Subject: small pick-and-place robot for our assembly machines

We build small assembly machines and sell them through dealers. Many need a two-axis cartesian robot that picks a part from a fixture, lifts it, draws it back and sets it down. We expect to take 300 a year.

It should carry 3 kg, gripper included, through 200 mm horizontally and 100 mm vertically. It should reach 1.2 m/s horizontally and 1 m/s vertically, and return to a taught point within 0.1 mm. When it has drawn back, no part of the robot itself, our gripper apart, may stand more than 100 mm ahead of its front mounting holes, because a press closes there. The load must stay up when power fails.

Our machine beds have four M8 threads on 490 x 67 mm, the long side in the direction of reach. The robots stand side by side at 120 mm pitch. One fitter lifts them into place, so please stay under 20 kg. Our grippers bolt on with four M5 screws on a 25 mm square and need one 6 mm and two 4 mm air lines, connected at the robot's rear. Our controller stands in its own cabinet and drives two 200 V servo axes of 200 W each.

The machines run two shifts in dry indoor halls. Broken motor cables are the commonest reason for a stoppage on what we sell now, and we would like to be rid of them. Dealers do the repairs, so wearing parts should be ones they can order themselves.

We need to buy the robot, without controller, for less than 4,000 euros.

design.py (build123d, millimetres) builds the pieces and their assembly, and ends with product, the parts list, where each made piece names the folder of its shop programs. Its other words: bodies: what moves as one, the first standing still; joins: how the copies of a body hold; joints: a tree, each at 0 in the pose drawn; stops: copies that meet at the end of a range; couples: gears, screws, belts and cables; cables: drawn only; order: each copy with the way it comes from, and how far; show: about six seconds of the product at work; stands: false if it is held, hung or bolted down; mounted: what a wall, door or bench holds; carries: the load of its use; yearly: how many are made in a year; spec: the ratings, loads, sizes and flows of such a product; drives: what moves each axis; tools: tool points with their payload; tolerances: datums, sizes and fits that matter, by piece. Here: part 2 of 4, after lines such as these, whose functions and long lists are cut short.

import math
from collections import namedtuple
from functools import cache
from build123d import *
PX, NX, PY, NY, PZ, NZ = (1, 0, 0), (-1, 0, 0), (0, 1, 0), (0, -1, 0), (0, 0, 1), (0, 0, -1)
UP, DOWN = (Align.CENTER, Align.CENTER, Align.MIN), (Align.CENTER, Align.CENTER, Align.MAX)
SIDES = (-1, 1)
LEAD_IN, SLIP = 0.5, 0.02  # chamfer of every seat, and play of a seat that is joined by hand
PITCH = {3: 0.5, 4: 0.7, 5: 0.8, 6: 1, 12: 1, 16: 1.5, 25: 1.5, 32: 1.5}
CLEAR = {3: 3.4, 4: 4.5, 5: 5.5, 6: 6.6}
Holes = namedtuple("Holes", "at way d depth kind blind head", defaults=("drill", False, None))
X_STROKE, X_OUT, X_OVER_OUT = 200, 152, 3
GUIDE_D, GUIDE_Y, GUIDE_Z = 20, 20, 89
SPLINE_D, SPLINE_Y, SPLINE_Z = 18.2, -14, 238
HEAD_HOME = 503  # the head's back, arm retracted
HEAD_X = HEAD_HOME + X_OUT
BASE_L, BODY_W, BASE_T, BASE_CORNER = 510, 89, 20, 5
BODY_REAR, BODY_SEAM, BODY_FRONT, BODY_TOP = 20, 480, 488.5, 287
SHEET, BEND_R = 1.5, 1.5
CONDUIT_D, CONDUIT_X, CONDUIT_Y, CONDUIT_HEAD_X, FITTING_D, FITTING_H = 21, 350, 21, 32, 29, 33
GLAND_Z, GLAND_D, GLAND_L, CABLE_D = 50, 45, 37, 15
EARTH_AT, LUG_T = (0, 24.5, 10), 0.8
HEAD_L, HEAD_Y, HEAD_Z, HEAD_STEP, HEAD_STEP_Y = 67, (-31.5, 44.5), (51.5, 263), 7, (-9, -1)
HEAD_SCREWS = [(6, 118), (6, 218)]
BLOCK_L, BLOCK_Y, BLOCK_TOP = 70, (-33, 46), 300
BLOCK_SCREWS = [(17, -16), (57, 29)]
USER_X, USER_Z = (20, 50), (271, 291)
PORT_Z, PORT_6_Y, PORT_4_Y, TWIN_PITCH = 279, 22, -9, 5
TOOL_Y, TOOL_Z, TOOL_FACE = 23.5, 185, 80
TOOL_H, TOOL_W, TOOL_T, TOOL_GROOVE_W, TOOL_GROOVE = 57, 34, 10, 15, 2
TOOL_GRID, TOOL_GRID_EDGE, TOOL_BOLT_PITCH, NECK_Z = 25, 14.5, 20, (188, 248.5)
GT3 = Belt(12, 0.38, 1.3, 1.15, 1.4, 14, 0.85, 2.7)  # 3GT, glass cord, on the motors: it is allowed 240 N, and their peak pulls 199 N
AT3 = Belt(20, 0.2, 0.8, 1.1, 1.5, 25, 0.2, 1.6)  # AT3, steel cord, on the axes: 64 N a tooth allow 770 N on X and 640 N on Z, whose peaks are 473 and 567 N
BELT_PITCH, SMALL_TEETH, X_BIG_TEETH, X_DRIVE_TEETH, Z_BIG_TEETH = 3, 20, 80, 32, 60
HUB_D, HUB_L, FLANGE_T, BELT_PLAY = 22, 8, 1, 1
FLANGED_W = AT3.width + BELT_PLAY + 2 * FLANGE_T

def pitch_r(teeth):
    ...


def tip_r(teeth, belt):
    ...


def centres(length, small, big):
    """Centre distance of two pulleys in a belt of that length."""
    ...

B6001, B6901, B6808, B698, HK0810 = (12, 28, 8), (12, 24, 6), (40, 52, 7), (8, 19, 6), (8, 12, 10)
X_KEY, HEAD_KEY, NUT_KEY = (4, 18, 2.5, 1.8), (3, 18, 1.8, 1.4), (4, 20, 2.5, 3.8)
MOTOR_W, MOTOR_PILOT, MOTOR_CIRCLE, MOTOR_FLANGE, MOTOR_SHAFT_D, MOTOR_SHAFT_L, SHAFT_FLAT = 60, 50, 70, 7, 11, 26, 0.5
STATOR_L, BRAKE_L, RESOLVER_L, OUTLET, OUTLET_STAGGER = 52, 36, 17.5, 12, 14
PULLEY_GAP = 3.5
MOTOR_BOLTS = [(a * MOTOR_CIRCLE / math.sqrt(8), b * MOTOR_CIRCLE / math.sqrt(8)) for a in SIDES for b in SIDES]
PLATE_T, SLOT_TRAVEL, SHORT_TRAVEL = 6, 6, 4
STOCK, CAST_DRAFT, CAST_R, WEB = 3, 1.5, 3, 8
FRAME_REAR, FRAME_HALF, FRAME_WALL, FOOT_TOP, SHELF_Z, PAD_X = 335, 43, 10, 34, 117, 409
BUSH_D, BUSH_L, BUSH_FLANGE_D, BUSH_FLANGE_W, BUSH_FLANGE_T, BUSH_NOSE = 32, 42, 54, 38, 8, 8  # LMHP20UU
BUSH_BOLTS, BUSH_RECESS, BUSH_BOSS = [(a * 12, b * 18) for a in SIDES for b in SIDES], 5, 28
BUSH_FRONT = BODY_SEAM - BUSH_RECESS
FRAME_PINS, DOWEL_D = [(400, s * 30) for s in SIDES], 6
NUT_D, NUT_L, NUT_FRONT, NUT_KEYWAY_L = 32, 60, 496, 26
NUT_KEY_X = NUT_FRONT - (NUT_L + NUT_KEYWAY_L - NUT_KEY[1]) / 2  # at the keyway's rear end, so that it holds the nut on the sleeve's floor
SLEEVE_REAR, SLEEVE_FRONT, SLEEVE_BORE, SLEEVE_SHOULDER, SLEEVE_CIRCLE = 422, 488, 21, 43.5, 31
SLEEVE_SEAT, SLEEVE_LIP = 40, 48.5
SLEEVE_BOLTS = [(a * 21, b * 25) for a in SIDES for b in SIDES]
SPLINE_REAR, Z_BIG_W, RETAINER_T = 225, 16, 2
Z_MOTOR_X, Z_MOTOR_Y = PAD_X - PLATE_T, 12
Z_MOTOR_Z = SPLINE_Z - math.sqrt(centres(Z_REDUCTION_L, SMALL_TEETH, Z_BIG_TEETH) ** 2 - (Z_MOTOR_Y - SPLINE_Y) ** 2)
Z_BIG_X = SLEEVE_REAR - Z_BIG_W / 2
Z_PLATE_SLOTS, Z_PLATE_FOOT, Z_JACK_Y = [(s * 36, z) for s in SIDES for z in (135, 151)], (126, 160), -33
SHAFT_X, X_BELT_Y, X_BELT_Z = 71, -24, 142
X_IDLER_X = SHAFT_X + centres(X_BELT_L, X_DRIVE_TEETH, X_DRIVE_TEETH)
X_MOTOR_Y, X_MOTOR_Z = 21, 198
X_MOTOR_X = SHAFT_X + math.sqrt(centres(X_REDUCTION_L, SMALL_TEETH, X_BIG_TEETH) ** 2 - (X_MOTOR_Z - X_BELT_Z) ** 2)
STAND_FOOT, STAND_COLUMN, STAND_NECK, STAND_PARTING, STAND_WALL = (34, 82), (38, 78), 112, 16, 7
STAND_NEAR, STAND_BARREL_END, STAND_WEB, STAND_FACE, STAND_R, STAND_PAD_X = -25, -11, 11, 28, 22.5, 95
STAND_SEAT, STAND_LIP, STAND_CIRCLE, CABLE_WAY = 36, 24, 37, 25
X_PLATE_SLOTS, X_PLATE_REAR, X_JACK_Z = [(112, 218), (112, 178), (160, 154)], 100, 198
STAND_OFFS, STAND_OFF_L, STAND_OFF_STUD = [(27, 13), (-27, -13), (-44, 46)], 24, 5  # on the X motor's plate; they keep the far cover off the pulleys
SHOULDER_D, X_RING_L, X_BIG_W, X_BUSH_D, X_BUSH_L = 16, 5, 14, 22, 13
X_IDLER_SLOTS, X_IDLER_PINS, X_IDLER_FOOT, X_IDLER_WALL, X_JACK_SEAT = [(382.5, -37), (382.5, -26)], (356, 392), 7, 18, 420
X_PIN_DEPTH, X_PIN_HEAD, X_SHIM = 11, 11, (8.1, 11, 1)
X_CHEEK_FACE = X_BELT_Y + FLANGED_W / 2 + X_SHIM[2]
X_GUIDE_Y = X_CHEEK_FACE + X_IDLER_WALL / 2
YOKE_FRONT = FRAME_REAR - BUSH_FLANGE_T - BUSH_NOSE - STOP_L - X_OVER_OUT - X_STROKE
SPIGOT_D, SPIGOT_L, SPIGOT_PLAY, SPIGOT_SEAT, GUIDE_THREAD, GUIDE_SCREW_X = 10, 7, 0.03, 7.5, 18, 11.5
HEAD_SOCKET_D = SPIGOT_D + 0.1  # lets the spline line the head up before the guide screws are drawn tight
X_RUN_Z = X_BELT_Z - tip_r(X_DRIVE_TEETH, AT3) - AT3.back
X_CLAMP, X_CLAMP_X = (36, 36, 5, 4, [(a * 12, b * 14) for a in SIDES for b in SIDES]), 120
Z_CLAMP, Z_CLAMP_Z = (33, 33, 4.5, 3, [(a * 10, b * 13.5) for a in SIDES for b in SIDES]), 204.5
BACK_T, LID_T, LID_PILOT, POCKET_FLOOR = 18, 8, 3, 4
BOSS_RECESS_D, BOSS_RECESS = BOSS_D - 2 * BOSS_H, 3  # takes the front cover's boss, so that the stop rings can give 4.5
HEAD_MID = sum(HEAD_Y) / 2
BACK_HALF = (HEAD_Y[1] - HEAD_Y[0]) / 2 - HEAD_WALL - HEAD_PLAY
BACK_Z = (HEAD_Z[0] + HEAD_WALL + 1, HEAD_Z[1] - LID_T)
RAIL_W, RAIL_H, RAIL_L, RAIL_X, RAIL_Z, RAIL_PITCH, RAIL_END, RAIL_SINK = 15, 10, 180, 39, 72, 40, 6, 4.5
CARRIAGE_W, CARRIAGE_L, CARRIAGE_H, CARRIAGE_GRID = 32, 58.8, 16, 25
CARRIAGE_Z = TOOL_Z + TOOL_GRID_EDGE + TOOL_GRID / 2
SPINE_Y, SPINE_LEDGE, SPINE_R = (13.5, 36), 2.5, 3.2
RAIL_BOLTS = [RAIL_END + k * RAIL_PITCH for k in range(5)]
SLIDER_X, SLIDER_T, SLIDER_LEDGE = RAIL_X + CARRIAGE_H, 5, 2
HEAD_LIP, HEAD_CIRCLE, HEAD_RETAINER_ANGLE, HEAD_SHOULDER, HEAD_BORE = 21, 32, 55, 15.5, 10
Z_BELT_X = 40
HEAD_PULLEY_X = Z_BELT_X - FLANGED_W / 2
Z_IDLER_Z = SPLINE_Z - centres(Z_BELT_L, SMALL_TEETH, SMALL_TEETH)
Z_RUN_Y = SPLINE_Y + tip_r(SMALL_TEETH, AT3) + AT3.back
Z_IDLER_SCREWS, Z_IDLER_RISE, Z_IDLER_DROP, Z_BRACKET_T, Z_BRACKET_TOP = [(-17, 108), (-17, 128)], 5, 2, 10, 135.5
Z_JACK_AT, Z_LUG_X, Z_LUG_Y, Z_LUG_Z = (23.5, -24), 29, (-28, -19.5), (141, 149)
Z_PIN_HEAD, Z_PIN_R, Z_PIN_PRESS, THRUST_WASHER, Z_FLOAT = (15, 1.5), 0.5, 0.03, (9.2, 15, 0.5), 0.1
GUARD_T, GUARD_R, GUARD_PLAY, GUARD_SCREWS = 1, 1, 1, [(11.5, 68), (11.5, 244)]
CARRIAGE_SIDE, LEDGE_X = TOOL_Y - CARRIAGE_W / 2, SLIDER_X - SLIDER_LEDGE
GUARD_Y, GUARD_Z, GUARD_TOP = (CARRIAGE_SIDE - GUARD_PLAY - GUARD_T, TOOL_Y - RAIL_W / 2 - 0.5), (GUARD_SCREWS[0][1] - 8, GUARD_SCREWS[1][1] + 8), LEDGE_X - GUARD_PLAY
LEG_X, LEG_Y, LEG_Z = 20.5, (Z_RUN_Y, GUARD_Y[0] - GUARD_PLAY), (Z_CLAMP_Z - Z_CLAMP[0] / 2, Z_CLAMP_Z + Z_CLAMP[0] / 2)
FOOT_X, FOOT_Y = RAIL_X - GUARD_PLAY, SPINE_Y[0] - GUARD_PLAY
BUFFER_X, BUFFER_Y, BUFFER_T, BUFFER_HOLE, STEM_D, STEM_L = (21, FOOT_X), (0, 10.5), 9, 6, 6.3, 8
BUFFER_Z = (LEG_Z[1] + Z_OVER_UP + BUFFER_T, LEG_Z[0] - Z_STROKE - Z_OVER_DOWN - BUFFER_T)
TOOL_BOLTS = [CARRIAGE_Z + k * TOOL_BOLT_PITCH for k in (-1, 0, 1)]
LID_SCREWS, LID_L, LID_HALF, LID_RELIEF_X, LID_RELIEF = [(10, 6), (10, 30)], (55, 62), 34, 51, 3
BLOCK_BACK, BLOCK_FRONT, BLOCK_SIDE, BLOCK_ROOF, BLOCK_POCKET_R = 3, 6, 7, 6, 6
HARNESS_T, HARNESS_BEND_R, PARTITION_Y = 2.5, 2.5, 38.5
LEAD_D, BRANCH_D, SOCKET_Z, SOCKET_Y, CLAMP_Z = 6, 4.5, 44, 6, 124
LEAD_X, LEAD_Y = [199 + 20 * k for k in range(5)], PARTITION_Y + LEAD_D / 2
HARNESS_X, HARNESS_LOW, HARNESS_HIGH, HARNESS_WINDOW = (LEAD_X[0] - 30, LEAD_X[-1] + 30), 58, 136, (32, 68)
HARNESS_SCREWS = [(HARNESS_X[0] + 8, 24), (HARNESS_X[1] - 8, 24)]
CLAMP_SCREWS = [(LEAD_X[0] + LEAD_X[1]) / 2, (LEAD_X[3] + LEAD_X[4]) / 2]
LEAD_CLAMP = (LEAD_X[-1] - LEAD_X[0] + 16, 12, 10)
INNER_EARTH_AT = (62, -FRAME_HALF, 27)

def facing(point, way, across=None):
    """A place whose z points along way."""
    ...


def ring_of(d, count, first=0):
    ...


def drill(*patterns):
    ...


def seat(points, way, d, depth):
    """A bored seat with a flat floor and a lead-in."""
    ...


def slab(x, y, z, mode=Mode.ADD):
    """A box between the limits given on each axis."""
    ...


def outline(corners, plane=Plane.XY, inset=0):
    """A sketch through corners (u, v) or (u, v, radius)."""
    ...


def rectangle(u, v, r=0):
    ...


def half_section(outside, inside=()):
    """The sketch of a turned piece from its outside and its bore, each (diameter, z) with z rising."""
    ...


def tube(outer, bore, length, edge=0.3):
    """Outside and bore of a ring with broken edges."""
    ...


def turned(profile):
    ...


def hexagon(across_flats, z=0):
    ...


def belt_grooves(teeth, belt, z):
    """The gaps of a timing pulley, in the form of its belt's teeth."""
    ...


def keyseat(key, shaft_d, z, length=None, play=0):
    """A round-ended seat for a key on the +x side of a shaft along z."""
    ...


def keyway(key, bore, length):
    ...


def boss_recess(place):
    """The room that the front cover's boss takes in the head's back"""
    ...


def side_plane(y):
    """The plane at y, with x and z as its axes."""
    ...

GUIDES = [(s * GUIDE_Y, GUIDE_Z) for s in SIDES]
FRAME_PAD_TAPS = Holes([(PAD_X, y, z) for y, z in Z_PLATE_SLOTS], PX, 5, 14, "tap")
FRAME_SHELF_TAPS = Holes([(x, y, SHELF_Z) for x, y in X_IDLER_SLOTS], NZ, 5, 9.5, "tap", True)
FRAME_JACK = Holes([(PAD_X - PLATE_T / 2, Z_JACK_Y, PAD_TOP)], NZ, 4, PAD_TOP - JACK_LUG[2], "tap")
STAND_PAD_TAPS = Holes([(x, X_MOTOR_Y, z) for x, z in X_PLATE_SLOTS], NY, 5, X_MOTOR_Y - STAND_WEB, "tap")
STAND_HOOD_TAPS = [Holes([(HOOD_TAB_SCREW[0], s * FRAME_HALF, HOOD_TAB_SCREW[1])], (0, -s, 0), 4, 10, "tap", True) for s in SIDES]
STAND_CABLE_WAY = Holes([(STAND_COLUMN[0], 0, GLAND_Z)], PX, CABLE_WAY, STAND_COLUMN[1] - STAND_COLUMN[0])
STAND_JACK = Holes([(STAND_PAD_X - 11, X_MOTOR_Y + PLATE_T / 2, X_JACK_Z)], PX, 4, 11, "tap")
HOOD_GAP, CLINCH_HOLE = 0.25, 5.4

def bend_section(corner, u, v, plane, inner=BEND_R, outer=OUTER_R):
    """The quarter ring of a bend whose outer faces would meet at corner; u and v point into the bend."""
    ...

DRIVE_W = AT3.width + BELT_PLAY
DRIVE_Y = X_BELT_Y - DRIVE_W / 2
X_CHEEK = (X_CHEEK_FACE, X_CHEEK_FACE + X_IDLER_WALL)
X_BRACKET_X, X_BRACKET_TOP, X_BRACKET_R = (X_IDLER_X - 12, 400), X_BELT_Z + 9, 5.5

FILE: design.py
X_GUIDE_W, X_GUIDE_DEPTH = DOWEL_D + 0.06, 8.5


def x_bracket_plan(rear, near):
    """The cheek that carries the pin, and an arm that reaches across in front of the idler."""
    (heel, front), (face, back) = X_BRACKET_X, X_CHEEK
    return [(heel, face, 1), (rear, face, X_BRACKET_R), (rear, near, 1), (front, near, 1), (front, back, 1), (heel, back, 1)]


X_BRACKET_FOOT, X_BRACKET_BODY = x_bracket_plan(372, -FRAME_HALF), x_bracket_plan(391, X_BELT_Y - 6)
X_BRACKET_SCREW = Holes([(X_IDLER_X, X_CHEEK_FACE, X_BELT_Z)], PY, CLEAR[4], X_IDLER_WALL)
X_BRACKET_JACK = Holes([(X_BRACKET_X[1], X_BELT_Y, X_BELT_Z)], NX, 5, X_BRACKET_X[1] - X_BRACKET_BODY[2][0], "tap")


def make_x_idler_bracket():
    with BuildPart() as bracket:
        extrude(outline(X_BRACKET_FOOT, Plane.XY.offset(SHELF_Z)), X_IDLER_FOOT, dir=PZ)
        extrude(outline(X_BRACKET_BODY, Plane.XY.offset(SHELF_Z)), X_BRACKET_TOP - SHELF_Z, dir=PZ)
        slab(X_BRACKET_X, (X_GUIDE_Y - X_GUIDE_W / 2, X_GUIDE_Y + X_GUIDE_W / 2), (SHELF_Z, SHELF_Z + X_GUIDE_DEPTH), Mode.SUBTRACT)
        seat(X_BRACKET_SCREW.at, PY, B698[0] + SLIP, X_PIN_DEPTH)
        drill(X_BRACKET_SCREW, X_BRACKET_JACK)
        with BuildSketch(Plane.XY.offset(SHELF_Z)):
            with Locations(*X_IDLER_SLOTS):
                SlotCenterToCenter(SLOT_TRAVEL, CLEAR[5])
        extrude(amount=X_IDLER_FOOT, mode=Mode.SUBTRACT)
    return bracket.part


# ======== Z drive in the body
SLEEVE_L, SLEEVE_STEP, SLEEVE_FLOOR = SLEEVE_FRONT - SLEEVE_REAR, BODY_SEAM - SLEEVE_REAR, NUT_FRONT - NUT_L - SLEEVE_REAR
SLEEVE = ([(B6808[0] - 1, 0), (B6808[0], LEAD_IN), (B6808[0], SLEEVE_STEP), (SLEEVE_SHOULDER, SLEEVE_STEP), (SLEEVE_SHOULDER, SLEEVE_L - 1), (SLEEVE_SHOULDER - 2, SLEEVE_L)],
          [(SLEEVE_BORE, 0), (SLEEVE_BORE, SLEEVE_FLOOR), (NUT_D, SLEEVE_FLOOR), (NUT_D, SLEEVE_L - LEAD_IN), (NUT_D + 1, SLEEVE_L)])
SLEEVE_TAPS = Holes([(x, y, 0) for x, y in ring_of(SLEEVE_CIRCLE, 4, 45)], PZ, 4, 9.5, "tap", True)
Z_SPACER_L = SLEEVE_SEAT - 2 * B6808[2]
Z_INNER_SPACER, Z_OUTER_SPACER = tube(SLEEVE_SHOULDER, B6808[0] + 0.1, Z_SPACER_L), tube(B6808[1] - 0.1, SLEEVE_LIP, Z_SPACER_L)
Z_PULLEY_RING = tube(SLEEVE_SHOULDER, B6808[0] + 0.1, BODY_SEAM - SLEEVE_SEAT - Z_BIG_X - Z_BIG_W)
NUT_KEY_H = NUT_KEY[2] + NUT_KEY[3]


def make_spline_sleeve():
    with BuildPart() as sleeve:
        revolve(half_section(*SLEEVE), Axis.Z)
        add(keyseat(NUT_KEY, NUT_D, NUT_KEY_X - SLEEVE_REAR), mode=Mode.SUBTRACT)
        drill(SLEEVE_TAPS)
    return sleeve.part


def make_nut_key():
    """It drops through the sleeve's wall into the spline nut, and the inner spacer shuts it in."""
    with BuildPart() as key:
        with BuildSketch():
            SlotOverall(NUT_KEY[1], NUT_KEY[0])
        extrude(amount=NUT_KEY_H)
    return key.part


def make_z_pulley_ring():
    return turned(Z_PULLEY_RING)


def make_z_inner_spacer():
    return turned(Z_INNER_SPACER)


def make_z_outer_spacer():
    return turned(Z_OUTER_SPACER)


Z_RETAINER_SIDE = rectangle((-27, 27), (-30.5, 30.5), 5.5)
Z_RETAINER_HOLES = [Holes([(0, 0, 0)], PZ, SLEEVE_LIP, RETAINER_T), Holes([(x, y, 0) for x, y in SLEEVE_BOLTS], PZ, CLEAR[4], RETAINER_T)]


def make_z_bearing_retainer():
    with BuildPart() as plate:
        extrude(outline(Z_RETAINER_SIDE), RETAINER_T, dir=PZ)
        drill(*Z_RETAINER_HOLES)
    return plate.part


# ======== Head
BACK_Y = (HEAD_MID - BACK_HALF, HEAD_MID + BACK_HALF)
BACK_SIDE = [(BACK_Y[0], BACK_Z[0], 4), (BACK_Y[1], BACK_Z[0], 4), (BACK_Y[1], BACK_Z[1]), (BACK_Y[0], BACK_Z[1])]
BACK_POCKET = rectangle((-17, 7), (140, 214), 8)
HEAD_RETAINER_BOLTS = ring_of(HEAD_CIRCLE, 2, HEAD_RETAINER_ANGLE)
HEAD_GUIDE_BOLTS = [Holes([(x, y, z)], NX, CLEAR[6], x, head=(10.5, x - GUIDE_SCREW_X)) for (y, z), x in zip(GUIDES, (BACK_T, RAIL_X))]
HEAD_RAIL_TAPS = Holes([(RAIL_X, TOOL_Y, RAIL_Z + z) for z in RAIL_BOLTS], NX, 3, 8, "tap", True)
HEAD_GUARD_TAPS = Holes([(RAIL_X, y, z) for y, z in GUARD_SCREWS], NX, 3, 8, "tap", True)
HEAD_RETAINER_TAPS = Holes([(BACK_T, SPLINE_Y + y, SPLINE_Z + z) for y, z in HEAD_RETAINER_BOLTS], NX, 3, 8, "tap", True)
HEAD_IDLER_TAPS = Holes([(BACK_T, y, z) for y, z in Z_IDLER_SCREWS], NX, 4, 11, "tap", True)
HEAD_JACK = Holes([(*Z_JACK_AT, Z_LUG_Z[1])], NZ, 4, Z_LUG_Z[1] - Z_LUG_Z[0], "tap")
HEAD_BUFFER_HOLES = [Holes([(sum(BUFFER_X) / 2, sum(BUFFER_Y) / 2, end)], way, BUFFER_HOLE, abs(end - z)) for end, z, way in zip(BACK_Z[::-1], BUFFER_Z, (NZ, PZ))]
HEAD_SIDE_TAPS = [Holes([(x, y, z) for x, z in HEAD_SCREWS], way, 4, 6.5, "tap", True) for y, way in zip(BACK_Y, (PY, NY))]
HEAD_TOP_TAPS = Holes([(x, y, BACK_Z[1]) for x, y in LID_SCREWS], NZ, 4, 11, "tap", True)


def spine_side(bottom, top, r=SPINE_R):
    """The spine that carries the rail, with a lug at each end for a buffer and the belt guard."""
    (near, far), lug, (high, low) = SPINE_Y, BUFFER_Y[0], BUFFER_Z
    return [(lug, bottom), (far, bottom), (far, top), (lug, top), (lug, high), (near, high, r), (near, low, r), (lug, low)]


def make_head_frame():
    with BuildPart() as frame:
        extrude(outline(BACK_SIDE, Plane.YZ), BACK_T, dir=PX)
        extrude(outline(spine_side(*BACK_Z), Plane.YZ.offset(BACK_T)), RAIL_X - BACK_T, dir=PX)
        slab((RAIL_X, RAIL_X + SPINE_LEDGE), (TOOL_Y + RAIL_W / 2, SPINE_Y[1]), BACK_Z)
        slab((BACK_T, Z_LUG_X), Z_LUG_Y, Z_LUG_Z)
        extrude(outline(BACK_POCKET, Plane.YZ.offset(BACK_T)), BACK_T - POCKET_FLOOR, dir=NX, mode=Mode.SUBTRACT)
        boss_recess(facing((0, SPLINE_Y, SPLINE_Z), PX))
        seat([(0, y, z) for y, z in GUIDES], PX, HEAD_SOCKET_D, SPIGOT_SEAT)
        seat([(BACK_T, SPLINE_Y, SPLINE_Z)], NX, B6901[1], 2 * B6901[2])
        drill(Holes([(BACK_T, SPLINE_Y, SPLINE_Z)], NX, HEAD_LIP, BACK_T))
        drill(*HEAD_GUIDE_BOLTS, HEAD_RAIL_TAPS, HEAD_GUARD_TAPS, HEAD_RETAINER_TAPS, HEAD_IDLER_TAPS, HEAD_JACK, *HEAD_BUFFER_HOLES, *HEAD_SIDE_TAPS, HEAD_TOP_TAPS)
    return frame.part


HEAD_SPACER = tube(HEAD_SHOULDER, B6901[0] + 0.1, HEAD_PULLEY_X - BACK_T)


def make_head_spacer():
    return turned(HEAD_SPACER)


def make_belt_guard():
    (near, far), outer = GUARD_Y, GUARD_R + GUARD_T
    with BuildPart() as guard:
        slab((RAIL_X, RAIL_X + GUARD_T), (near + outer, far), GUARD_Z)
        slab((RAIL_X + outer, GUARD_TOP), (near, near + GUARD_T), GUARD_Z)
        extrude(bend_section((RAIL_X, near), 1, 1, Plane.XY.offset(GUARD_Z[0]), GUARD_R, outer), GUARD_Z[1] - GUARD_Z[0], dir=PZ)
        drill(Holes(HEAD_GUARD_TAPS.at, PX, CLEAR[3], GUARD_T))
    return guard.part


HEAD_RETAINER_D, EAR_W, EAR_R = B6901[1] + 3, 7, 1.5
HEAD_RETAINER_HOLES = [Holes([(0, 0, 0)], PZ, HEAD_LIP, RETAINER_T), Holes([(x, y, 0) for x, y in HEAD_RETAINER_BOLTS], PZ, CLEAR[3], RETAINER_T)]


def make_head_bearing_retainer():
    with BuildPart() as plate:
        with BuildSketch() as shape:
            Circle(HEAD_RETAINER_D / 2)
            SlotCenterToCenter(HEAD_CIRCLE, EAR_W, rotation=HEAD_RETAINER_ANGLE)
            fillet([v for v in shape.vertices() if abs(Vector(v).length - HEAD_RETAINER_D / 2) < 0.01 and abs(v.Y) > 1], EAR_R)
        extrude(amount=RETAINER_T)
        drill(*HEAD_RETAINER_HOLES)
    return plate.part


BLOCK_POCKET = rectangle((BLOCK_BACK, BLOCK_L - BLOCK_FRONT), (BLOCK_Y[0] + BLOCK_SIDE, BLOCK_Y[1] - BLOCK_SIDE), BLOCK_POCKET_R)


def lid_plan(back, near, far, r):
    return [(back, near, r), (LID_L[0], near, 6), (LID_L[0], 0, 8), (LID_L[1], 9, 8), (LID_L[1], far, 6), (back, far, r)]


LID_PLAN = [*lid_plan(BOSS_RECESS, HEAD_MID - LID_HALF, HEAD_MID + LID_HALF, 0)[:-1], (0, HEAD_MID + LID_HALF), (0, 6), (BOSS_RECESS, 0, 6)]  # its back clears the boss too
LID_PILOT_PLAN = lid_plan(BLOCK_BACK + 0.1, BLOCK_Y[0] + BLOCK_SIDE + 0.1, BLOCK_Y[1] - BLOCK_SIDE - 0.1, BLOCK_POCKET_R)
LID_TOP = HEAD_Z[1] + LID_PILOT
LID_BOLTS = Holes([(x, y, LID_TOP) for x, y in LID_SCREWS], NZ, CLEAR[4], LID_T + LID_PILOT, head=(8, 4.2))
LID_TAPS = Holes([(x, y, LID_TOP) for x, y in BLOCK_SCREWS], NZ, 4, LID_T + LID_PILOT, "tap")


def make_head_lid():
    with BuildPart() as lid:
        extrude(outline(LID_PLAN, Plane.XY.offset(BACK_Z[1])), LID_T, dir=PZ)
        extrude(outline(LID_PILOT_PLAN, Plane.XY.offset(HEAD_Z[1])), LID_PILOT, dir=PZ)
        chamfer(lid.faces().sort_by(Axis.Z)[-1].edges(), LEAD_IN)
        slab((LID_RELIEF_X, LID_L[1]), HEAD_Y, (BACK_Z[1], BACK_Z[1] + LID_RELIEF), Mode.SUBTRACT)  # clears the slider while the buffer gives
        drill(LID_BOLTS, LID_TAPS)
    return lid.part


BLOCK_PLAN, BLOCK_EDGE_R = rectangle((0, BLOCK_L), BLOCK_Y, 3), 2
BLOCK_BOLTS = Holes([(x, y, BLOCK_TOP) for x, y in BLOCK_SCREWS], NZ, CLEAR[4], BLOCK_ROOF)
BLOCK_CONDUIT_TAP = Holes([(CONDUIT_HEAD_X, CONDUIT_Y, BLOCK_TOP)], NZ, 25, BLOCK_ROOF, "tap")
BLOCK_USER_TAPS = [Holes([(x, y, z) for x in USER_X for z in USER_Z], way, 4, BLOCK_SIDE, "tap") for y, way in zip(BLOCK_Y, (PY, NY))]
BLOCK_PORT_TAPS = Holes([(BLOCK_L, y, PORT_Z) for y in (PORT_4_Y, PORT_6_Y)], NX, 16, BLOCK_FRONT, "tap")


def make_top_block():
    with BuildPart() as block:
        extrude(outline(BLOCK_PLAN, Plane.XY.offset(HEAD_Z[1])), BLOCK_TOP - HEAD_Z[1], dir=PZ)
        fillet(block.faces().sort_by(Axis.Z)[-1].edges(), BLOCK_EDGE_R)
        extrude(outline(BLOCK_POCKET, Plane.XY.offset(HEAD_Z[1])), BLOCK_TOP - BLOCK_ROOF - HEAD_Z[1], dir=PZ, mode=Mode.SUBTRACT)
        drill(BLOCK_BOLTS, BLOCK_CONDUIT_TAP, *BLOCK_USER_TAPS, BLOCK_PORT_TAPS)
    return block.part


CARRIAGE_BOLTS = [(TOOL_Y + a * CARRIAGE_GRID / 2, CARRIAGE_Z + b * CARRIAGE_GRID / 2) for a in SIDES for b in SIDES]
NECK_X, NECK_Y = TOOL_FACE - TOOL_T + TOOL_GROOVE, (TOOL_Y - TOOL_GROOVE_W / 2 + SLIP, TOOL_Y + TOOL_GROOVE_W / 2 - SLIP)
SLIDER_SIDE = [(Z_RUN_Y, TOOL_Z, 2), (TOOL_Y + CARRIAGE_W / 2, TOOL_Z, 3), (TOOL_Y + CARRIAGE_W / 2, NECK_Z[1], 3), (CARRIAGE_SIDE, NECK_Z[1], 3), (Z_RUN_Y, LEG_Z[1] + 6, 6)]
SLIDER_BOLTS = Holes([(SLIDER_X + SLIDER_T, y, z) for y, z in CARRIAGE_BOLTS], NX, CLEAR[3], SLIDER_T + SLIDER_LEDGE)
SLIDER_TOOL_TAPS = Holes([(NECK_X, TOOL_Y, z) for z in TOOL_BOLTS], NX, 4, 10, "tap", True)
SLIDER_CLAMP_TAPS = Holes([(Z_BELT_X + x, Z_RUN_Y, Z_CLAMP_Z + z) for z, x in Z_CLAMP[4]], PY, 3, 6.5, "tap", True)


def make_slider():
    """A ledge squares it on the block's side; the leg takes the belt, and its foot reaches under the guard."""
    with BuildPart() as slider:
        extrude(outline(SLIDER_SIDE, Plane.YZ.offset(LEDGE_X)), SLIDER_LEDGE + SLIDER_T, dir=PX)
        slab((LEDGE_X, SLIDER_X), (CARRIAGE_SIDE, HEAD_Y[1]), (TOOL_Z, NECK_Z[1]), Mode.SUBTRACT)
        slab((SLIDER_X, NECK_X), NECK_Y, NECK_Z)
        slab((LEG_X, LEDGE_X), LEG_Y, LEG_Z)
        slab((LEG_X, FOOT_X), (LEG_Y[1], FOOT_Y), LEG_Z)
        drill(SLIDER_BOLTS, SLIDER_TOOL_TAPS, SLIDER_CLAMP_TAPS)
    return slider.part


# The tool plate lies about the middle of its lower front edge, with y up and z forward.
TOOL_TAPS = Holes([(s * TOOL_GRID / 2, TOOL_GRID_EDGE + k * TOOL_GRID, 0) for s in SIDES for k in (0, 1)], NZ, 5, TOOL_T, "tap")
TOOL_FIXING = Holes([(0, z - TOOL_Z, 0) for z in TOOL_BOLTS], NZ, CLEAR[4], TOOL_T, head=(8, 4.4))


def make_tool_plate():
    with BuildPart() as plate:
        slab((-TOOL_W / 2, TOOL_W / 2), (0, TOOL_H), (-TOOL_T, 0))
        chamfer(plate.faces().sort_by(Axis.Z)[-1].edges(), LEAD_IN)
        slab((-TOOL_GROOVE_W / 2, TOOL_GROOVE_W / 2), (0, TOOL_H), (-TOOL_T, TOOL_GROOVE - TOOL_T), Mode.SUBTRACT)
        drill(TOOL_TAPS, TOOL_FIXING)
    return plate.part


Z_BRACKET_FACE, Z_BRACKET_Y, Z_EYE_R = BACK_T + Z_BRACKET_T, (-27.5, -11.5), 8
Z_BRACKET_SIDE = [(Z_BRACKET_Y[0], Z_IDLER_Z - Z_EYE_R, 8), (SPLINE_Y + Z_EYE_R, Z_IDLER_Z - Z_EYE_R, 7), (SPLINE_Y + Z_EYE_R, Z_IDLER_Z + 3, 4), (Z_BRACKET_Y[1], Z_IDLER_Z + 9, 6),
                  (Z_BRACKET_Y[1], Z_BRACKET_TOP, 1), (Z_BRACKET_Y[0], Z_BRACKET_TOP, 1)]
Z_BRACKET_SLOTS, Z_SLOT_L = [(y, z + (Z_IDLER_DROP - Z_IDLER_RISE) / 2) for y, z in Z_IDLER_SCREWS], Z_IDLER_DROP + Z_IDLER_RISE
Z_BRACKET_EYE = Holes([(Z_BRACKET_FACE, SPLINE_Y, Z_IDLER_Z)], NX, HK0810[0] - Z_PIN_PRESS, Z_BRACKET_T, "ream")
Z_PIN_L = Z_BRACKET_T + FLANGED_W + 2 * (THRUST_WASHER[2] + Z_FLOAT)


def make_z_idler_bracket():
    with BuildPart() as bracket:
        extrude(outline(Z_BRACKET_SIDE, Plane.YZ.offset(BACK_T)), Z_BRACKET_T, dir=PX)
        drill(Z_BRACKET_EYE)
        with BuildSketch(Plane.YZ.offset(BACK_T)):
            with Locations(*Z_BRACKET_SLOTS):
                SlotCenterToCenter(Z_SLOT_L, CLEAR[4], rotation=90)
        extrude(amount=Z_BRACKET_T, mode=Mode.SUBTRACT)
    return bracket.part


def z_pin_profile(stock=0):
    """The needle bearings' race, pressed in until it is flush with the bracket's back; stock is left on it for grinding."""
    d, (head, thick) = HK0810[0], Z_PIN_HEAD
    return [(d - 1, 0), (d + 2 * stock, LEAD_IN + stock), (d + 2 * stock, Z_PIN_L), (head, Z_PIN_L), (head, Z_PIN_L + thick - LEAD_IN), (head - 1, Z_PIN_L + thick)], []


def make_z_idler_pin():
    with BuildPart() as pin:
        revolve(half_section(*z_pin_profile()), Axis.Z)
        fillet(pin.edges().filter_by(GeomType.CIRCLE).filter_by_position(Axis.Z, Z_PIN_L, Z_PIN_L).sort_by(SortBy.RADIUS)[0], Z_PIN_R)
    return pin.part


# ======== Connector plate and lead clamp
HARNESS_Y, HARNESS_R, HARNESS_OUTER_R, SOCKET_HOLE = (SOCKET_Y - HARNESS_T, PARTITION_Y), 5, HARNESS_BEND_R + HARNESS_T, 12.3
HARNESS_OPENING = rectangle((LEAD_X[0] - 11, LEAD_X[-1] + 11), HARNESS_WINDOW, 4)
HARNESS_TAPS = Holes([(x, PARTITION_Y, CLAMP_Z) for x in CLAMP_SCREWS], NY, 3, HARNESS_T, "tap")


def make_connector_plate():
    (rear, front), (near, far), knee = HARNESS_X, HARNESS_Y, BASE_T + HARNESS_OUTER_R
    with BuildPart() as plate:
        slab(HARNESS_X, (near + HARNESS_OUTER_R, far - HARNESS_OUTER_R), (BASE_T, BASE_T + HARNESS_T))
        for y, inward, top in ((near, 1, HARNESS_LOW), (far, -1, HARNESS_HIGH)):
            extrude(bend_section((y, BASE_T), inward, 1, Plane.YZ.offset(rear), HARNESS_BEND_R, HARNESS_OUTER_R), front - rear, dir=PX)
            extrude(outline([(rear, knee), (front, knee), (front, top, HARNESS_R), (rear, top, HARNESS_R)], side_plane(y)), HARNESS_T, dir=(0, inward, 0))
        extrude(outline(HARNESS_OPENING, side_plane(far)), HARNESS_T, dir=NY, mode=Mode.SUBTRACT)
        drill(Holes([(x, near, SOCKET_Z) for x in LEAD_X], PY, SOCKET_HOLE, HARNESS_T), Holes([(x, y, BASE_T) for x, y in HARNESS_SCREWS], PZ, CLEAR[4], HARNESS_T), HARNESS_TAPS)
    return plate.part


LEAD_GROOVES, LEAD_GROOVE_DEPTH = [x - LEAD_X[2] for x in LEAD_X], LEAD_D - 0.4  # the leads are squeezed against the plate
LEAD_CLAMP_BOLTS = Holes([(x - LEAD_X[2], 0, -LEAD_CLAMP[2]) for x in CLAMP_SCREWS], PZ, CLEAR[3], LEAD_CLAMP[2], head=(6, 3.2))


def make_lead_clamp():
    with BuildPart() as clamp:
        Box(*LEAD_CLAMP, align=DOWN)
        with Locations(*[(x, 0, 0) for x in LEAD_GROOVES]):
            Box(LEAD_D, LEAD_CLAMP[1], LEAD_GROOVE_DEPTH, align=DOWN, mode=Mode.SUBTRACT)
        drill(LEAD_CLAMP_BOLTS)
    return clamp.part


# ======== Standard parts
def shank(d, length):
    return [(d - 1.2 * PITCH[d], -length), (d, 0.6 * PITCH[d] - length), (d, 0)]


def make_cap_screw(d, length):
    head, key = {3: (5.5, 2.5), 4: (7, 3), 5: (8.5, 4), 6: (10, 5)}[d]
    with BuildPart() as screw:
        revolve(half_section([*shank(d, length), (head, 0), (head, 0.9 * d), (0.9 * head, d)]), Axis.Z)
        extrude(hexagon(key, d), -0.55 * d, mode=Mode.SUBTRACT)
    return screw.part


def domed_screw(d, length, head, rim, crown, high):
    with BuildPart() as screw:
        with BuildSketch(Plane.XZ):
            with BuildLine():
                Polyline((crown / 2, high), (0, high), (0, -length), *[(q / 2, z) for q, z in shank(d, length)], (head / 2, 0), (head / 2, rim))
                SagittaArc((head / 2, rim), (crown / 2, high), -0.07 * d)
            make_face()
        revolve(axis=Axis.Z)
    return screw.part


def make_button_screw(d, length):
    head, key = {3: (5.7, 2), 4: (7.6, 2.5), 5: (9.5, 3)}[d]
    with BuildPart() as screw:
        add(domed_screw(d, length, head, 0.08 * d, 1.25 * key, 0.55 * d))
        extrude(hexagon(key, 0.55 * d), -0.33 * d, mode=Mode.SUBTRACT)
    return screw.part


PAN, TRUSS = (8, 1.4, 4.9, 3.1), (9.4, 0.4, 4.6, 2.5)  # M4 heads: diameter, rim, crown, height


def make_cross_screw(head, length):
    with BuildPart() as screw:
        add(domed_screw(4, length, *head))
        with Locations((0, 0, head[3])):
            for angle in (0, 90):
                Box(4.4, 1, 1.8, rotation=(0, 0, angle), align=DOWN, mode=Mode.SUBTRACT)
    return screw.part


def make_stand_off():
    with BuildPart() as post:
        revolve(half_section(shank(4, STAND_OFF_STUD)), Axis.Z)
        extrude(hexagon(7), STAND_OFF_L)
    return post.part


def make_set_screw(length):
    with BuildPart() as screw:
        revolve(half_section(shank(4, length)), Axis.Z)
        extrude(hexagon(2), -2, mode=Mode.SUBTRACT)
    return screw.part


def make_washer(bore, outer, thick):
    return turned(([(outer, 0), (outer, thick)], [(bore, 0), (bore, thick)]))


def make_dowel(d, length):
    return turned(([(0.8 * d, 0), (d, 0.1 * d), (d, length - 0.1 * d), (0.8 * d, length)], []))


def make_clinch_nut():
    return turned(([(CLINCH_HOLE, -0.9), (CLINCH_HOLE, 0), (7.9, 0), (7.9, 2)], [(4, -0.9), (4, 2)]))


def make_lock_nut(d, across_flats, thick):
    with BuildPart() as nut:
        extrude(hexagon(across_flats), thick)
        Cylinder(d / 2, thick, align=UP, mode=Mode.SUBTRACT)
    return nut.part


def make_inner_ring(bearing):
    bore, outer, width = bearing
    return turned(tube(bore + 0.32 * (outer - bore), bore, width, 0.2))


def make_outer_ring(bearing):
    bore, outer, width = bearing
    return turned(tube(outer, bore + 0.32 * (outer - bore) + 0.2, width, 0.2))


def make_needle_cup():
    """Cup and needles as one ring"""
    bore, outer, width = HK0810
    return turned(tube(outer, bore + 0.04, width))


def make_key(width, length):
    with BuildPart() as key:
        with BuildSketch():
            SlotOverall(length, width)
        extrude(amount=width)
    return key.part


def make_clamping_bush():
    """Its four screws draw two slit cones together between shaft and hub; they are drawn as one ring"""
    with BuildPart() as bush:
        revolve(half_section(*tube(X_BUSH_D, B6001[0], X_BUSH_L)), Axis.Z)
        slab((0, X_BUSH_D), (-0.5, 0.5), (0, X_BUSH_L), Mode.SUBTRACT)
        with BuildSketch(Plane.XY.offset(X_BUSH_L)):
            with PolarLocations((X_BUSH_D + B6001[0]) / 4, 4, start_angle=45):
                Circle(2)
                RegularPolygon(1, 6, major_radius=False, mode=Mode.SUBTRACT)
        extrude(amount=2.5)
    return bush.part


def make_bushing():
    """Flanged ball bushing; z = 0 is the flange's seat, and its nose passes the front cover."""
    nose = BUSH_FLANGE_T + BUSH_NOSE
    with BuildPart() as bushing:
        Cylinder(BUSH_FLANGE_D / 2, BUSH_FLANGE_T, align=UP)
        Box(BUSH_FLANGE_W, BUSH_FLANGE_D, BUSH_FLANGE_T, align=UP, mode=Mode.INTERSECT)
        with Locations((0, 0, nose - BUSH_L)):
            add(turned(tube(BUSH_D, GUIDE_D + 0.04, BUSH_L, LEAD_IN)))
        Cylinder(GUIDE_D / 2 + 0.02, 2 * BUSH_L, mode=Mode.SUBTRACT)
        drill(Holes([(x, y, 0) for x, y in BUSH_BOLTS], PZ, CLEAR[5], BUSH_FLANGE_T, head=(9, 5.1)))
    return bushing.part


# Size 20 ball spline, its end ground to order; z = 0 is the head's back on the shaft and the rear end on the nut.
TRACKS, TRACK_D = ring_of(SPLINE_D + 1, 4, 45), 3.2
SPLINE_SEAT, SPLINE_STEP, SPLINE_END = BACK_T - 2 * B6901[2], HEAD_PULLEY_X - 1, HEAD_PULLEY_X + FLANGED_W - LEAD_IN
SPLINE_TAP = Holes([(0, 0, SPLINE_END)], NZ, 4, 12, "tap", True)  # its screw clamps pulley, spacer and both inner rings


def make_spline_shaft():
    rear = SPLINE_REAR - HEAD_HOME
    with BuildPart() as shaft:
        revolve(half_section([(SPLINE_D - 2, rear), (SPLINE_D, rear + 1), (SPLINE_D, SPLINE_SEAT - 2), (HEAD_SHOULDER, SPLINE_SEAT - 1), (HEAD_SHOULDER, SPLINE_SEAT), (B6901[0], SPLINE_SEAT),
                              (B6901[0], SPLINE_STEP - 1), (HEAD_BORE, SPLINE_STEP), (HEAD_BORE, SPLINE_END - LEAD_IN), (HEAD_BORE - 1, SPLINE_END)]), Axis.Z)
        with Locations(*[(x, y, rear) for x, y in TRACKS]):
            Cylinder(TRACK_D / 2, SPLINE_SEAT - rear, align=UP, mode=Mode.SUBTRACT)
        add(keyseat(HEAD_KEY, HEAD_BORE, Z_BELT_X), mode=Mode.SUBTRACT)
        drill(SPLINE_TAP)
    return shaft.part

def make_spline_nut():
    with BuildPart() as nut:
        revolve(half_section(*tube(NUT_D, SPLINE_D + 0.06, NUT_L, LEAD_IN)), Axis.Z)
        with Locations(*[(x, y, 3) for x, y in TRACKS]):
            Cylinder(TRACK_D / 2 - 0.03, NUT_L - 6, align=UP)  # the rows of balls
        add(keyseat(NUT_KEY, NUT_D, NUT_L / 2, NUT_KEYWAY_L, SLIP), mode=Mode.SUBTRACT)
    return nut.part


def shaft_flats(start, end):
    """Two flats at right angles for a pulley's set screws."""
    flat = MOTOR_SHAFT_D / 2 - SHAFT_FLAT
    slab((flat, 8), (-4, 4), (start, end), Mode.SUBTRACT)
    slab((-4, 4), (flat, 8), (start, end), Mode.SUBTRACT)


def flanged_rim(teeth, belt, z=0):
    """The outside of a pulley's teeth between its two flanges."""
    d, end = 2 * tip_r(teeth, belt), z + belt.width + BELT_PLAY + 2 * FLANGE_T
    flange = d + 2 * belt.flange
    return [(flange, z), (flange, z + FLANGE_T), (d, z + FLANGE_T), (d, end - FLANGE_T), (flange, end - FLANGE_T), (flange, end)]


HUB_TAPS = [Holes([(x * HUB_D / 2, y * HUB_D / 2, HUB_L / 2)], (-x, -y, 0), 4, HUB_D / 2, "tap") for x, y in ((1, 0), (0, 1))]


def make_small_pulley():
    rim = flanged_rim(SMALL_TEETH, GT3, HUB_L)
    with BuildPart() as pulley:
        revolve(half_section([(HUB_D, 0), (HUB_D, HUB_L), *rim], [(MOTOR_SHAFT_D, 0), (MOTOR_SHAFT_D, rim[-1][1])]), Axis.Z)
        extrude(belt_grooves(SMALL_TEETH, GT3, HUB_L + FLANGE_T), GT3.width + BELT_PLAY, mode=Mode.SUBTRACT)
        drill(*HUB_TAPS)
    return pulley.part


def plain_pulley(teeth, belt, bore, width):
    with BuildPart() as pulley:
        revolve(half_section(*tube(2 * tip_r(teeth, belt), bore, width)), Axis.Z)
        extrude(belt_grooves(teeth, belt, 0), width, mode=Mode.SUBTRACT)
    return pulley.part


def flanged_pulley(teeth, bore):
    with BuildPart() as pulley:
        revolve(half_section(flanged_rim(teeth, AT3), bore), Axis.Z)
        extrude(belt_grooves(teeth, AT3, FLANGE_T), AT3.width + BELT_PLAY, mode=Mode.SUBTRACT)
    return pulley.part


def make_x_reduction_pulley():
    return plain_pulley(X_BIG_TEETH, GT3, X_BUSH_D, X_BIG_W)


Z_BIG_GAP = 1  # the pulley's web stays clear of the sleeve's end, so that its screws clamp the inner rings
Z_BIG_WEB = SLEEVE_REAR - Z_BIG_X - Z_BIG_GAP
Z_BIG_BOLTS = Holes(SLEEVE_TAPS.at, PZ, CLEAR[4], Z_BIG_WEB, head=(7.5, 4.2))


def make_z_reduction_pulley():
    with BuildPart() as pulley:
        add(plain_pulley(Z_BIG_TEETH, GT3, SLEEVE_BORE, Z_BIG_W))
        seat([(0, 0, Z_BIG_W)], NZ, B6808[0] + SLIP, Z_BIG_W - Z_BIG_WEB)
        drill(Z_BIG_BOLTS)
    return pulley.part


def make_x_drive_pulley():
    with BuildPart() as pulley:
        add(plain_pulley(X_DRIVE_TEETH, AT3, B6001[0], DRIVE_W))
        keyway(X_KEY, B6001[0], DRIVE_W)
    return pulley.part


def make_head_pulley():
    with BuildPart() as pulley:
        add(flanged_pulley(SMALL_TEETH, tube(0, HEAD_BORE, FLANGED_W)[1]))
        keyway(HEAD_KEY, HEAD_BORE, FLANGED_W)
    return pulley.part


def make_idler(teeth, bearing):
    _, outer, deep = bearing
    tight, far = outer - 0.01, FLANGED_W - deep
    return flanged_pulley(teeth, [(tight, 0), (tight, deep), (outer - 2, deep), (outer - 2, far), (tight, far), (tight, FLANGED_W)])


def make_belt(length, first, second, kind):
    """An endless belt round pulleys at x = 0 and further along x. Only its back is drawn"""
    span = centres(length, first, second)
    sine = (pitch_r(first) - pitch_r(second)) / span
    cosine = math.sqrt(1 - sine * sine)
    with BuildPart() as belt:
        with BuildSketch():
            for rise, mode in ((kind.back, Mode.ADD), (0, Mode.SUBTRACT)):
                a, b = tip_r(first, kind) + rise, tip_r(second, kind) + rise
                with BuildLine():
                    left = ThreePointArc((a * sine, a * cosine), (-a, 0), (a * sine, -a * cosine))
                    right = ThreePointArc((span + b * sine, -b * cosine), (span + b, 0), (span + b * sine, b * cosine))
                    Line(left @ 1, right @ 0)
                    Line(right @ 1, left @ 0)
                make_face(mode=mode)
        extrude(amount=kind.width / 2, both=True)
    return belt.part


# Servo motor: z = 0 is the flange's face. Stator, brake and resolver follow one another behind it, each with its lead outlet toward +y.
ROTOR_D = 29


def motor_section(length, outlet_x, room):
    """One length of a motor's body, notched at the corners for the flange screws."""
    with BuildPart() as section:
        with BuildSketch():
            Rectangle(MOTOR_W, MOTOR_W)
            with Locations(*[(x * 1.2, y * 1.2) for x, y in MOTOR_BOLTS]):
                RectangleRounded(20, 20, 4.5, mode=Mode.SUBTRACT)
        extrude(amount=-length)
        slab((outlet_x - OUTLET / 2, outlet_x + OUTLET / 2), (MOTOR_W / 2, MOTOR_W / 2 + OUTLET), (-length + 2, -length + 2 + OUTLET))
        Cylinder(room[0] / 2, room[1], align=DOWN, mode=Mode.SUBTRACT)
    return section.part


def make_stator():
    with BuildPart() as stator:
        add(motor_section(STATOR_L, OUTLET_STAGGER, (MOTOR_SHAFT_D + 0.06, STATOR_L)))
        extrude(outline(rectangle((-MOTOR_W / 2, MOTOR_W / 2), (-MOTOR_W / 2, MOTOR_W / 2), 4)), MOTOR_FLANGE, dir=NZ)
        revolve(half_section([(MOTOR_PILOT, 0), (MOTOR_PILOT, 2.5), (MOTOR_PILOT - 1, 3)]), Axis.Z)
        Cylinder(MOTOR_SHAFT_D / 2 + 0.03, 2 * STATOR_L, mode=Mode.SUBTRACT)
        with Locations((0, 0, -STATOR_L / 2)):
            Cylinder(ROTOR_D / 2 + 0.5, STATOR_L - 20 + 0.1, mode=Mode.SUBTRACT)
        drill(Holes([(x, y, 0) for x, y in MOTOR_BOLTS], NZ, CLEAR[5], MOTOR_FLANGE))
    return stator.part


def make_brake():
    return motor_section(BRAKE_L, 0, (MOTOR_SHAFT_D + 0.06, BRAKE_L))


def make_resolver():
    return motor_section(RESOLVER_L, -OUTLET_STAGGER, (MOTOR_SHAFT_D + 0.06, RESOLVER_L - 3))


def make_rotor(body):
    d, tail = MOTOR_SHAFT_D, 4 - body
    with BuildPart() as rotor:
        revolve(half_section([(d, tail), (d, 10 - STATOR_L), (ROTOR_D, 10 - STATOR_L), (ROTOR_D, -10), (d, -10), (d, MOTOR_SHAFT_L - LEAD_IN), (d - 1, MOTOR_SHAFT_L)]), Axis.Z)
        shaft_flats(PULLEY_GAP, MOTOR_SHAFT_L)
    return rotor.part


# Rail and block lie along y, with z out of the rail's seat.
def rail_section(play):
    half, waist = RAIL_W / 2 + play, RAIL_W / 2 - 1.5 + play
    side = [(half, 0), (half, 5.5 - play), (waist, 7), (half, 8.5 + play), (half, RAIL_H + play)]
    return outline([*side, *[(-x, z) for x, z in side[::-1]]], Plane.XZ)


def make_rail():
    with BuildPart() as rail:
        extrude(rail_section(0), RAIL_L, dir=PY)
        drill(Holes([(0, y, RAIL_H) for y in RAIL_BOLTS], NZ, 3.5, RAIL_H, head=(6, RAIL_SINK)))
    return rail.part


CARRIAGE_TAPS = Holes([(y - TOOL_Y, z - CARRIAGE_Z, CARRIAGE_H) for y, z in CARRIAGE_BOLTS], NZ, 3, 4, "tap", True)


def make_carriage():
    with BuildPart() as block:
        slab((-CARRIAGE_W / 2, CARRIAGE_W / 2), (-22, 22), (4, CARRIAGE_H))
        slab((0.5 - CARRIAGE_W / 2, CARRIAGE_W / 2 - 0.5), (-CARRIAGE_L / 2, CARRIAGE_L / 2), (4, CARRIAGE_H - 0.5))
        extrude(rail_section(0.03), CARRIAGE_L, both=True, mode=Mode.SUBTRACT)
        drill(CARRIAGE_TAPS)
    return block.part


# Fittings: z = 0 is the wall's outer face, and the thread runs to -z.
FITTING_THREAD, GLAND_THREAD, COUPLING_THREAD, PORT_THREAD = 9, 10, 10, 7


def make_conduit_fitting():
    collar = FITTING_H - 6
    return turned(([(25, -FITTING_THREAD), (25, 0), (FITTING_D, 0), (FITTING_D, 3), (FITTING_D - 1, 4), (FITTING_D - 1, collar - 1), (FITTING_D + 1, collar), (FITTING_D + 1, FITTING_H - 1), (FITTING_D - 1, FITTING_H)],
                   [(CONDUIT_D - 1, -FITTING_THREAD), (CONDUIT_D - 1, 6), (CONDUIT_D + 0.5, 6), (CONDUIT_D + 0.5, FITTING_H)]))


# The air tubes in the conduit: diameter, and place from its middle in x and y.
TUBES, SEAL_L = [(6, 0, 4), (4, -3.2, -3.5), (4, 3.2, -3.5)], 8
CLIP_X, CLIP_T, CLIP_ROOM, CLIP_LANES = (130, 240), 1.5, (16, 6.2), (4.5, -1, -5.5)


def make_tube_seal():
    """Grips the air tubes in a conduit fitting"""
    with BuildPart() as seal:
        revolve(half_section(tube(CONDUIT_D + 0.45, 0, SEAL_L, 1)[0]), Axis.Z)
        drill(*[Holes([(x, y, 0)], PZ, d, SEAL_L) for d, x, y in TUBES])
    return seal.part


def make_tube_clip():
    """Its pad sticks on at z = 0; the three tubes lie side by side on its arm"""
    with BuildPart() as clip:
        Box(19, 25, CLIP_T, align=DOWN)
        with Locations((0, 0, -CLIP_T)):
            Box(10, CLIP_ROOM[0] + 2 * CLIP_T, CLIP_ROOM[1] + CLIP_T, align=DOWN)
            Box(10, *CLIP_ROOM, align=DOWN, mode=Mode.SUBTRACT)
        slab((-5, 5), (0, CLIP_ROOM[0]), (-CLIP_T, -2 * CLIP_T), Mode.SUBTRACT)
    return clip.part


def make_cable_sleeve():
    """Lines the stand's cable way. It is slit, and goes round the cable once the sockets have passed"""
    return turned(tube(CABLE_WAY + 0.6, CABLE_D + 0.5, STAND_CABLE_WAY.depth, 1))


def make_gland():
    with BuildPart() as gland:
        revolve(outline([(CABLE_D / 2, -GLAND_THREAD), (16, -GLAND_THREAD), (16, 0), (GLAND_D / 2, 0), (GLAND_D / 2, GLAND_L, 14), (CABLE_D / 2, GLAND_L)], Plane.XZ), Axis.Z)
    return gland.part


def make_coupling(tube_d, length):
    with BuildPart() as coupling:
        revolve(half_section([(12, -COUPLING_THREAD), (12, 0), (11, 0), (11, length - 4), (8.5, length - 4), (8.5, length - 2), (11, length - 2), (11, length)]), Axis.Z)
        if tube_d == 6:
            extrude(hexagon(14), 4)
        else:
            Cylinder(8, 4, align=UP)
        Cylinder(tube_d / 2, 3 * length, mode=Mode.SUBTRACT)
    return coupling.part


def make_port(d, proud, tubes):
    with BuildPart() as port:
        revolve(outline([(0, -PORT_THREAD), (8, -PORT_THREAD), (8, 0), (d / 2, 0), (d / 2, proud, proud - 0.5), (d * 0.31, proud), (d * 0.31, proud - 1), (0, proud - 1)], Plane.XZ), Axis.Z)
        drill(*[Holes([(0, y, proud)], NZ, tube_d, proud + PORT_THREAD) for y, tube_d in tubes])
    return port.part


def make_grommet(outer, hole):
    """A blind grommet, with a groove for the wall."""
    return turned(([(hole - 1, -SHEET - 2), (hole + 3, -SHEET - 0.5), (hole + 3, -SHEET), (hole, -SHEET), (hole, 0), (outer, 0), (outer, 0.8), (outer - 2.5, 2)],
                   [(hole - 4, -SHEET - 2), (hole - 4, 0), (0, 0), (0, 1), (hole - 4, 1), (hole - 2, 2)] if hole > 20 else []))


def make_ring_lug():
    with BuildPart() as lug:
        Cylinder(4.2, LUG_T, align=UP)
        slab((0, 8), (-2.5, 2.5), (0, LUG_T))
        slab((7, 15), (-2.5, 2.5), (0, 4))
        Cylinder(2.15, LUG_T, align=UP, mode=Mode.SUBTRACT)
    return lug.part


# M12 connectors: the socket, wired to the robot cable, passes the plate from behind; the angled plug's lead leaves along +y.
# Each circuit has a coding of its own, so that no plug enters another socket: rating, contacts, their diameter, and the angle between two keys
CIRCUITS = {"X power": ("S-coded 4-pole 630 V 12 A", 4, 1.5, 60), "X resolver": ("A-coded 8-pole shielded 30 V 2 A", 8, 0.8, 90), "Z power": ("K-coded 5-pole 630 V 12 A", 5, 1.5, 120),
            "Z brake": ("T-coded 4-pole 63 V 12 A", 4, 1.5, 150), "Z resolver": ("X-coded 8-pole shielded 50 V 0.5 A", 8, 0.6, 180)}
SOCKET_FLANGE, SOCKET_TAIL, SOCKET_L, PLUG_START, PLUG_RISE = 3, 10, 10, 5, 20
INSERT_D, INSERT_L, CONTACT_CIRCLE, INSERT_PLAY = 8.2, 7, 4.6, 0.1


def insert_section(circuit, play):
    """A socket's insert, or with play the room for it in its plug."""
    _, contacts, pin, angle = CIRCUITS[circuit]
    with BuildSketch(Plane.XY.offset(SOCKET_L)) as sketch:
        Circle(INSERT_D / 2 + play)
        with PolarLocations(CONTACT_CIRCLE / 2, contacts):
            Circle((pin + INSERT_PLAY - play) / 2, mode=Mode.SUBTRACT)
        with Locations(*[Rot(0, 0, a) * Pos(INSERT_D / 2, 0) for a in (0, angle)]):
            Rectangle(1.4 - 2 * play, 1.4 - 2 * play, mode=Mode.SUBTRACT)
    return sketch.sketch


def make_socket(circuit):
    with BuildPart() as socket:
        revolve(half_section([(12, -SOCKET_TAIL), (12, SOCKET_L)]), Axis.Z)
        extrude(hexagon(14, -HARNESS_T), -SOCKET_FLANGE)
        extrude(insert_section(circuit, 0), INSERT_L)
    return socket.part


def make_plug(circuit):
    elbow, grip = LEAD_Y - SOCKET_Y, SOCKET_L + INSERT_L + 2
    with BuildPart() as plug:
        revolve(half_section([(14.5, PLUG_START), (14.5, grip), (12, grip), (12, elbow + 4), (9, elbow + 6)], [(12, PLUG_START), (12, SOCKET_L), (0, SOCKET_L), (0, elbow + 6)]), Axis.Z)
        with Locations(facing((0, 0, elbow), PY)):
            Cone(5.5, 4, PLUG_RISE, align=UP)
        extrude(insert_section(circuit, INSERT_PLAY), INSERT_L + INSERT_PLAY, mode=Mode.SUBTRACT)
    return plug.part


# ======== Where the pieces go
def along(place, z):
    return place * Pos(0, 0, z)


def screws_in(holes, above=0):
    """The places of the screws that enter these holes, their heads so far above the mouths."""
    return [along(facing(p, tuple(-v for v in holes.way)), above) for p in holes.at]


def key_place(key, shaft, shaft_d, z):
    """The place of a key that lies in its seat on this shaft."""
    return shaft * facing((shaft_d / 2 - key[2], 0, z), PX, PZ)


def belt_place(start, end, way):
    return facing(start, way, tuple(b - a for a, b in zip(start, end)))


HEAD = Pos(HEAD_X, 0, 0)
YOKE = Pos(YOKE_FRONT + X_OUT, 0, 0)
COUNTER = facing((SHAFT_X, 0, X_BELT_Z), PY)
SPLINE = facing((0, SPLINE_Y, SPLINE_Z), PX)
X_PLATE, Z_PLATE = facing((X_MOTOR_X, X_MOTOR_Y, X_MOTOR_Z), PY), facing((Z_MOTOR_X, Z_MOTOR_Y, Z_MOTOR_Z), PX)
X_MOTOR, Z_MOTOR = X_PLATE * Rot(0, 0, -90), Z_PLATE * Rot(0, 0, 90)
X_IDLER_SEAT, Z_IDLER_SEAT = facing(X_BRACKET_SCREW.at[0], NY), HEAD * facing(Z_BRACKET_EYE.at[0], PX)
X_IDLER_AT, Z_IDLER_AT = along(X_IDLER_SEAT, X_SHIM[2]), along(Z_IDLER_SEAT, THRUST_WASHER[2] + Z_FLOAT)
HEAD_SPLINE = facing((HEAD_X, SPLINE_Y, SPLINE_Z), PX, PZ)
SMALL_PULLEYS = [along(motor, PULLEY_GAP) for motor in (X_MOTOR, Z_MOTOR)]
X_BEARINGS = [along(COUNTER, STAND_FACE - STAND_SEAT), along(COUNTER, STAND_FACE - B6001[2])]
SLEEVE_BEARINGS = [along(SPLINE, BODY_SEAM - B6808[2]), along(SPLINE, BODY_SEAM - SLEEVE_SEAT)]
HEAD_BEARINGS = [along(HEAD_SPLINE, SPLINE_SEAT + k * B6901[2]) for k in (0, 1)]
X_IDLER_BEARINGS = [X_IDLER_AT, along(X_IDLER_AT, FLANGED_W - B698[2])]
Z_IDLER_BEARINGS = [Z_IDLER_AT, along(Z_IDLER_AT, FLANGED_W - HK0810[2])]
BUSHINGS = [facing((x, y, z), way) for x, way in ((BUSH_FRONT, PX), (FRAME_REAR, NX)) for y, z in GUIDES]
SOCKETS = [facing((x, SOCKET_Y, SOCKET_Z), PY, NX) for x in LEAD_X]
TOOL = facing((HEAD_X + TOOL_FACE, TOOL_Y, TOOL_Z), PX)
X_CLAMP_AT = facing((X_CLAMP_X + X_OUT, X_BELT_Y, X_RUN_Z), NZ)
Z_CLAMP_AT = facing((HEAD_X + Z_BELT_X, Z_RUN_Y, Z_CLAMP_Z), PY, PZ)
EARTHS = [facing(EARTH_AT, NX, NY), facing(INNER_EARTH_AT, NY)]
WASHER_4, WASHER_5, TOOTHED_WASHER, FITTING_WASHER = (4.3, 9, 0.8), (5.3, 10, 1), (4.3, 8, 0.5), (25.3, 38, 1)
SHAFT_WASHER, HEAD_WASHER = (5.3, 18, 2), (4.3, 15, 1.5)
SHAFT_END, HEAD_END = facing((SHAFT_X, DRIVE_Y, X_BELT_Z), NY), along(HEAD_SPLINE, HEAD_PULLEY_X + FLANGED_W)
LEAD_CLAMP_AT = facing((LEAD_X[2], PARTITION_Y, CLAMP_Z), NY)
PLATE_WASHERS = [*screws_in(STAND_PAD_TAPS, PLATE_T), *screws_in(FRAME_PAD_TAPS, PLATE_T), *screws_in(FRAME_SHELF_TAPS, X_IDLER_FOOT)]
HOOD_TABS = [screws_in(holes, SHEET)[0] for holes in STAND_HOOD_TAPS]
IDLER_WASHERS = [HEAD * place for place in screws_in(HEAD_IDLER_TAPS, Z_BRACKET_T)]
BUFFERS = [HEAD * along(facing(holes.at[0], holes.way), holes.depth) for holes in HEAD_BUFFER_HOLES]
FITTINGS = [Pos(CONDUIT_X, CONDUIT_Y, BODY_TOP), HEAD * Pos(CONDUIT_HEAD_X, CONDUIT_Y, BLOCK_TOP + FITTING_WASHER[2])]
JACK_L, Z_JACK_L, JACK_NUT, JACK_NUT_R = 25, 20, (4, 7, 2.2), 4
JACKS = [facing((X_PLATE_REAR - JACK_L, *STAND_JACK.at[0][1:]), NX), Pos(*FRAME_JACK.at[0][:2], Z_PLATE_FOOT[1] + JACK_L)]
# Their lock nuts bear on cast faces, which the draft sets back.
JACK_SEATS = [screws_in(holes, -(abs(holes.at[0][1] - parting) - JACK_NUT_R) * math.tan(math.radians(CAST_DRAFT)))[0] for holes, parting in ((STAND_JACK, STAND_PARTING), (FRAME_JACK, 0))]


def rear_wall(y, z):
    return facing((BODY_REAR, y, z), NX)


def inside_rear_wall(y, z):
    return facing((BODY_REAR + SHEET, y, z), PX)


if __name__ == "__main__":
    cap = cache(make_cap_screw)
    button = cache(make_button_screw)
    cross = cache(make_cross_screw)
    washer = cache(make_washer)
    inner, outer = cache(make_inner_ring), cache(make_outer_ring)
    lock_nut = cache(make_lock_nut)
    stator, resolver, small_pulley, set_screw, stand_off, needle_cup = make_stator(), make_resolver(), make_small_pulley(), make_set_screw(6), make_stand_off(), make_needle_cup()
